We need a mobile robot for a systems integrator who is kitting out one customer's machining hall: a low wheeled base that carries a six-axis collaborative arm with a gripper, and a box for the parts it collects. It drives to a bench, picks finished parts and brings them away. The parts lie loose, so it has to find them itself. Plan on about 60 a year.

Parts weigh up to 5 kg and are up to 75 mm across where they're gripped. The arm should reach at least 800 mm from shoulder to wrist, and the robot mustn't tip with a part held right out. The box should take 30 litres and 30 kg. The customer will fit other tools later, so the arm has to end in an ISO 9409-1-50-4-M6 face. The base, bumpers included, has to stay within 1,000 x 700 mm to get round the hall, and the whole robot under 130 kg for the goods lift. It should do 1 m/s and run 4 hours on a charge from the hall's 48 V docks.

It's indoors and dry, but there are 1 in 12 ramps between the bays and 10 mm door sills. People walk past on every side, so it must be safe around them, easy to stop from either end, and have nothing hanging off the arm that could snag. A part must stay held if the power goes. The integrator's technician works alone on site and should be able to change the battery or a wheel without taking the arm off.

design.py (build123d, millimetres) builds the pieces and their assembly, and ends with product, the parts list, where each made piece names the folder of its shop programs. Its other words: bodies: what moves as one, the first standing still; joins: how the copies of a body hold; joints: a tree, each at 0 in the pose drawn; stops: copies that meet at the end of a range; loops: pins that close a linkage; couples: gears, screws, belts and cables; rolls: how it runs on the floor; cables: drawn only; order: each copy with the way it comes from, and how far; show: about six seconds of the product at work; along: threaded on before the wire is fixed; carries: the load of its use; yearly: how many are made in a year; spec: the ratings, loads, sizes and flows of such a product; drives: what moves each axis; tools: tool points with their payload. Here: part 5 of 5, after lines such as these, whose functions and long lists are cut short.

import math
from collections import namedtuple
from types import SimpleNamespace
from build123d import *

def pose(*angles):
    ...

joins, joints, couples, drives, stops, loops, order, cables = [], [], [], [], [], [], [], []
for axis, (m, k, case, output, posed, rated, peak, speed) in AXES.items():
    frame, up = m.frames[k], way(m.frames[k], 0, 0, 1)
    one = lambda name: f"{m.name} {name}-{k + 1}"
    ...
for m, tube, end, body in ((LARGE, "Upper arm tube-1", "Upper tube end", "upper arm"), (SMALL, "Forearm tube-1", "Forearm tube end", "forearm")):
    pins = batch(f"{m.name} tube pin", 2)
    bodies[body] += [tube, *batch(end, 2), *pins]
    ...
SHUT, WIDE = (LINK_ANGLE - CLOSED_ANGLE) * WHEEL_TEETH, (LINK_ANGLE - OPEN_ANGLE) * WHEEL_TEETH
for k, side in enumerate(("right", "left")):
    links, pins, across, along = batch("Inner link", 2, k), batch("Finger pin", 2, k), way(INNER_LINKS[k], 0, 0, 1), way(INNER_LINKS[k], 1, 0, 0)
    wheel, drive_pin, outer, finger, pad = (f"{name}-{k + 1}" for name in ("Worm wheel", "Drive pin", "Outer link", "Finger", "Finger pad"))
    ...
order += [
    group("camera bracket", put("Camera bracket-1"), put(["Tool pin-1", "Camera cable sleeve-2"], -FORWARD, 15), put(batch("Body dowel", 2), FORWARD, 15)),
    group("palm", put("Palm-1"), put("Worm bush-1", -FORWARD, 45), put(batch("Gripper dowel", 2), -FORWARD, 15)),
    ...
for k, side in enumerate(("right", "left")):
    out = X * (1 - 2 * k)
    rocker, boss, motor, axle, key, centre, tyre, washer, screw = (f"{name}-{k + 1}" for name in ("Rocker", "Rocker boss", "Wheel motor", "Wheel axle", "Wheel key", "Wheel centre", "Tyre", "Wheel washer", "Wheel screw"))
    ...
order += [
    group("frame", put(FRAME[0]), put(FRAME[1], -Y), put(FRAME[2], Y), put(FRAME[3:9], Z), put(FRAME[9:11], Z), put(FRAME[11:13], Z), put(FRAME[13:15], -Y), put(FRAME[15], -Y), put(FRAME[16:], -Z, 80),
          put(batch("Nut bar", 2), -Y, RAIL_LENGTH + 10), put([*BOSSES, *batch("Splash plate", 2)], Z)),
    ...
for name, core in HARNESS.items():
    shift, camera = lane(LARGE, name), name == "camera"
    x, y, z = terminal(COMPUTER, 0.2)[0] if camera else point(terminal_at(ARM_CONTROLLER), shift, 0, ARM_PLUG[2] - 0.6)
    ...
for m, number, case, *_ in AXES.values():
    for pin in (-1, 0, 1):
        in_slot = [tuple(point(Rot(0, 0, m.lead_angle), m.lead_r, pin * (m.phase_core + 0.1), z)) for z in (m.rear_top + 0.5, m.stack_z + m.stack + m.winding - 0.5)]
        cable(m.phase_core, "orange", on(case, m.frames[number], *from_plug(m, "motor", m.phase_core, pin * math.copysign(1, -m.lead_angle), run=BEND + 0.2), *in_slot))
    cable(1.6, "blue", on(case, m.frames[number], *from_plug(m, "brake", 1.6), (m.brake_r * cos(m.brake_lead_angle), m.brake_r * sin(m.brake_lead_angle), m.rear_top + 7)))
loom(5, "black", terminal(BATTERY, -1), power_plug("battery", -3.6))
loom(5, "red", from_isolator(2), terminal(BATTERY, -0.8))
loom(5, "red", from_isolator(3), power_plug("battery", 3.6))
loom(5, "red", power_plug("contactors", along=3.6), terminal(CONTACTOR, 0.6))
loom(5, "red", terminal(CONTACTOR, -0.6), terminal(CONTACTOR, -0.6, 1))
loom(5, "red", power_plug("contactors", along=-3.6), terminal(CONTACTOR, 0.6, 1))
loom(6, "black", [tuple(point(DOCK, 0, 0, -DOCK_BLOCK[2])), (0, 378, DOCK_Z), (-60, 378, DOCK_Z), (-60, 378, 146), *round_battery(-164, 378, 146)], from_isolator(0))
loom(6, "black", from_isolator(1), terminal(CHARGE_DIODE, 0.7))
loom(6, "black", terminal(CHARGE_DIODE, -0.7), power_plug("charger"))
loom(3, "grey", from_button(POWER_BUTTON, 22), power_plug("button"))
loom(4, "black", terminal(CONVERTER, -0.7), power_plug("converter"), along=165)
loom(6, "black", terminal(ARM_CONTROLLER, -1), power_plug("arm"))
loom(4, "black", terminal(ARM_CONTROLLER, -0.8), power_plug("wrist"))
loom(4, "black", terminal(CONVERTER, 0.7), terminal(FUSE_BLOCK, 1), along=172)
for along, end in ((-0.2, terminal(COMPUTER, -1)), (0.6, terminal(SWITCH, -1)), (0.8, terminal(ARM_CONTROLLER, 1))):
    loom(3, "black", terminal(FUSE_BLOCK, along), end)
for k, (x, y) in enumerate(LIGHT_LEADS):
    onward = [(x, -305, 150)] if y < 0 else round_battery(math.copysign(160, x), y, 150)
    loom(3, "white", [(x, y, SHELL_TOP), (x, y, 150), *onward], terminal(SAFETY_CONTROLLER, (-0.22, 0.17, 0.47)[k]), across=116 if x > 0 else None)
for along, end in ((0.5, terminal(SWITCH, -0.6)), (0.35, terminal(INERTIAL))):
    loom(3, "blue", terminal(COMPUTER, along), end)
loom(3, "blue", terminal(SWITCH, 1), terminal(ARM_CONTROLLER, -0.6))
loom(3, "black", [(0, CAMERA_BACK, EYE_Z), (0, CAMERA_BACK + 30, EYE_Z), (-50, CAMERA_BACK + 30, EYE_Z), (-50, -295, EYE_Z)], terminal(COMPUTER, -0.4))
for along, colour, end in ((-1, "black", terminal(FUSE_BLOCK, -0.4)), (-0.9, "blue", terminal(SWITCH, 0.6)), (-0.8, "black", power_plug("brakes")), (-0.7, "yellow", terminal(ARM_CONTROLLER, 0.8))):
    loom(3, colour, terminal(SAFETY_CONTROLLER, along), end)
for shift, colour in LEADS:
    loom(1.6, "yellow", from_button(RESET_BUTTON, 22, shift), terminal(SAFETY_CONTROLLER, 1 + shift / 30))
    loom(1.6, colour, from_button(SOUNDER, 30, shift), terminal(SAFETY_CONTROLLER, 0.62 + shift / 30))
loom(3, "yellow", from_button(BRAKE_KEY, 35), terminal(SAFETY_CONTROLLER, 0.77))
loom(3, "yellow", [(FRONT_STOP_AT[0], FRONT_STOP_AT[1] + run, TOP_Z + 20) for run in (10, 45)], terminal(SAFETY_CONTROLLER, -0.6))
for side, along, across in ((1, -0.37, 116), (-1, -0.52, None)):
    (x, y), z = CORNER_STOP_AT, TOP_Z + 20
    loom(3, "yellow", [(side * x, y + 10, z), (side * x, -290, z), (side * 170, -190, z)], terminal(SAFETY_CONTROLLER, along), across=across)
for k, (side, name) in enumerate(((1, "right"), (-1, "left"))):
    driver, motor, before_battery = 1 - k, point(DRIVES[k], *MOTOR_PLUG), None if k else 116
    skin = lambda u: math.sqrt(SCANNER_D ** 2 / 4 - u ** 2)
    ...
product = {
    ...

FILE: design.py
    # Rails; the power board's fuses are 58 V types
    #   48 V, 60 A: the battery, through one pole of the isolator and the power board's 30 A main fuse; the charging plates feed it through the other pole, the diode, which keeps them dead,
    #   and a 20 A fuse. The isolator's key stands in the open on the deck; with it pulled, the power board and all behind it are dead, on the dock too
    #   48 V switched, 50 A: through both contactors in series; fused 15 A to each wheel driver and, through the arm controller's soft start, 15 A to J1 to J3 (1.5 mm2, XT30)
    #   and 7.5 A to the wrist and the tool socket (0.75 mm2, Micro-Fit). The arm controller shares out torque so that neither pair draws more than its fuse's rating
    #   48 V SAFE, 2 A: from the power board's brake fuse through the safety controller's two contacts, in the grey cable beside CAN. It alone feeds the joints' brakes and logic,
    #   and no motor can feed it back
    #   24 V, 10 A: the converter, switched by the power button, through the fuse block to computer, arm controller, safety controller, network switch, scanners, fans
    #   and the wheel drivers' logic and brakes
    #   12 V and 3.3 V, 0.3 A: from SAFE, by a step-down converter and a linear regulator on each drive board, for gate drivers, controller and read heads
    # Motors, brakes and encoders
    #   J1 to J3 (8.5 A, 20 A peak; boards for 11 and 25) and J4 to J6 (2 A, 7 A peak; boards for 4 and 8): three half bridges on the joint's own board, each with a shunt and its amplifier, by three orange cores;
    #   the brake by the blue lead from the board's brake switch; both read heads are absolute, and soldered to the board, so that the rotor's angle is known before a brake opens
    #   Gripper motor (1 A): its built-in driver, plugged into the tool socket
    #   Wheel motors (8 A, 20 A peak): a wheel driver each; the orange hybrid cable carries phases, brake and encoder; grey CAN from the computer;
    #   a thin black lead from the fuse block feeds each driver's logic and brake, so that with the contactors open its encoder still counts and the key can lift its brake
    # Sensors, stops and fans
    #   Scanners: black from the fuse block, blue Ethernet to the switch, yellow to the safety controller, which picks their fields by the wheels' speeds, and a short one for docking.
    #   They see front and rear but not the flanks. Over a flank the arm keeps to 250 mm/s and stops on contact; the base travels only with the arm folded, and turns on the spot
    #   after a warning, with its corners at 300 mm/s at most
    #   Cameras, inertial unit and aerials: to the computer, which feeds them; the wrist camera's coaxial cable runs unbroken through the arm and touches no board
    #   Five stop buttons, both safety edges and the reset button: yellow to the safety controller, each to inputs of its own, but the three stop buttons ahead of the box in series on one pair. A scanner or an edge stops the drives under power, and the
    #   robot may creep clear. A stop button brakes them by their motors for 0.5 s; then the controller drops the contactors, SAFE and the wheel drivers' torque-off lines (yellow),
    #   so that all gate drivers are dead and all brakes close, until the reset button is pressed
    #   Brake release key: it springs back to the middle and carries no power; yellow to two pairs of the safety controller's inputs. The controller heeds it only while no stop button is pressed,
    #   both contactors' mirror contacts show them open, and it has seen the key in the middle first. Held left, it has the wheel drivers lift their brakes (yellow), and the robot can be pushed;
    #   held right, it has SAFE switched on. SAFE alone lifts no brake: a board does so on a command over CAN, one joint at a time, with its motor shorted, so that the arm gives way slowly.
    #   Letting go, or a stop button, closes all brakes
    #   Sounder (red and black) and the three light strips (white): from the safety controller's signal outputs. Blue: ready; sound and flashes for 2 s before it starts, and while it reverses, turns or docks;
    #   the rear strip on the side that it turns to flashes amber; red: stop or fault
    #   Fans: a red and a black lead each from the fuse block
    "cables": cables,
    "order": order,
    "carries": [{"on": ["Box tray-1"], "newtons": 300}],
    "spec": {"grams": 110000, "volts": 48, "watts": 320, "run_hours": 4, "mates": [["Tool flange-1", "PCD 50"]]},
    "show": [{"move": {"roll": 500}, "seconds": 0.9},
             {"move": {**pose(-20, 25, -85, -150, 6, 40), "grip": WIDE}, "seconds": 1.1},
             {"move": pose(-20, 45, -75, -120, 6, 40), "seconds": 0.5},
             {"move": {"grip": SHUT / 2}, "seconds": 0.9},
             {"move": pose(-20, 0, -100, -190, 6, 0), "seconds": 0.6},
             {"move": pose(175, 0, -100, -190, -20, 0), "seconds": 2},
             {"move": pose(175, 8, -75, -157, 6, 0), "seconds": 0.5},
             {"move": {"grip": 0}, "seconds": 0.4}],
}
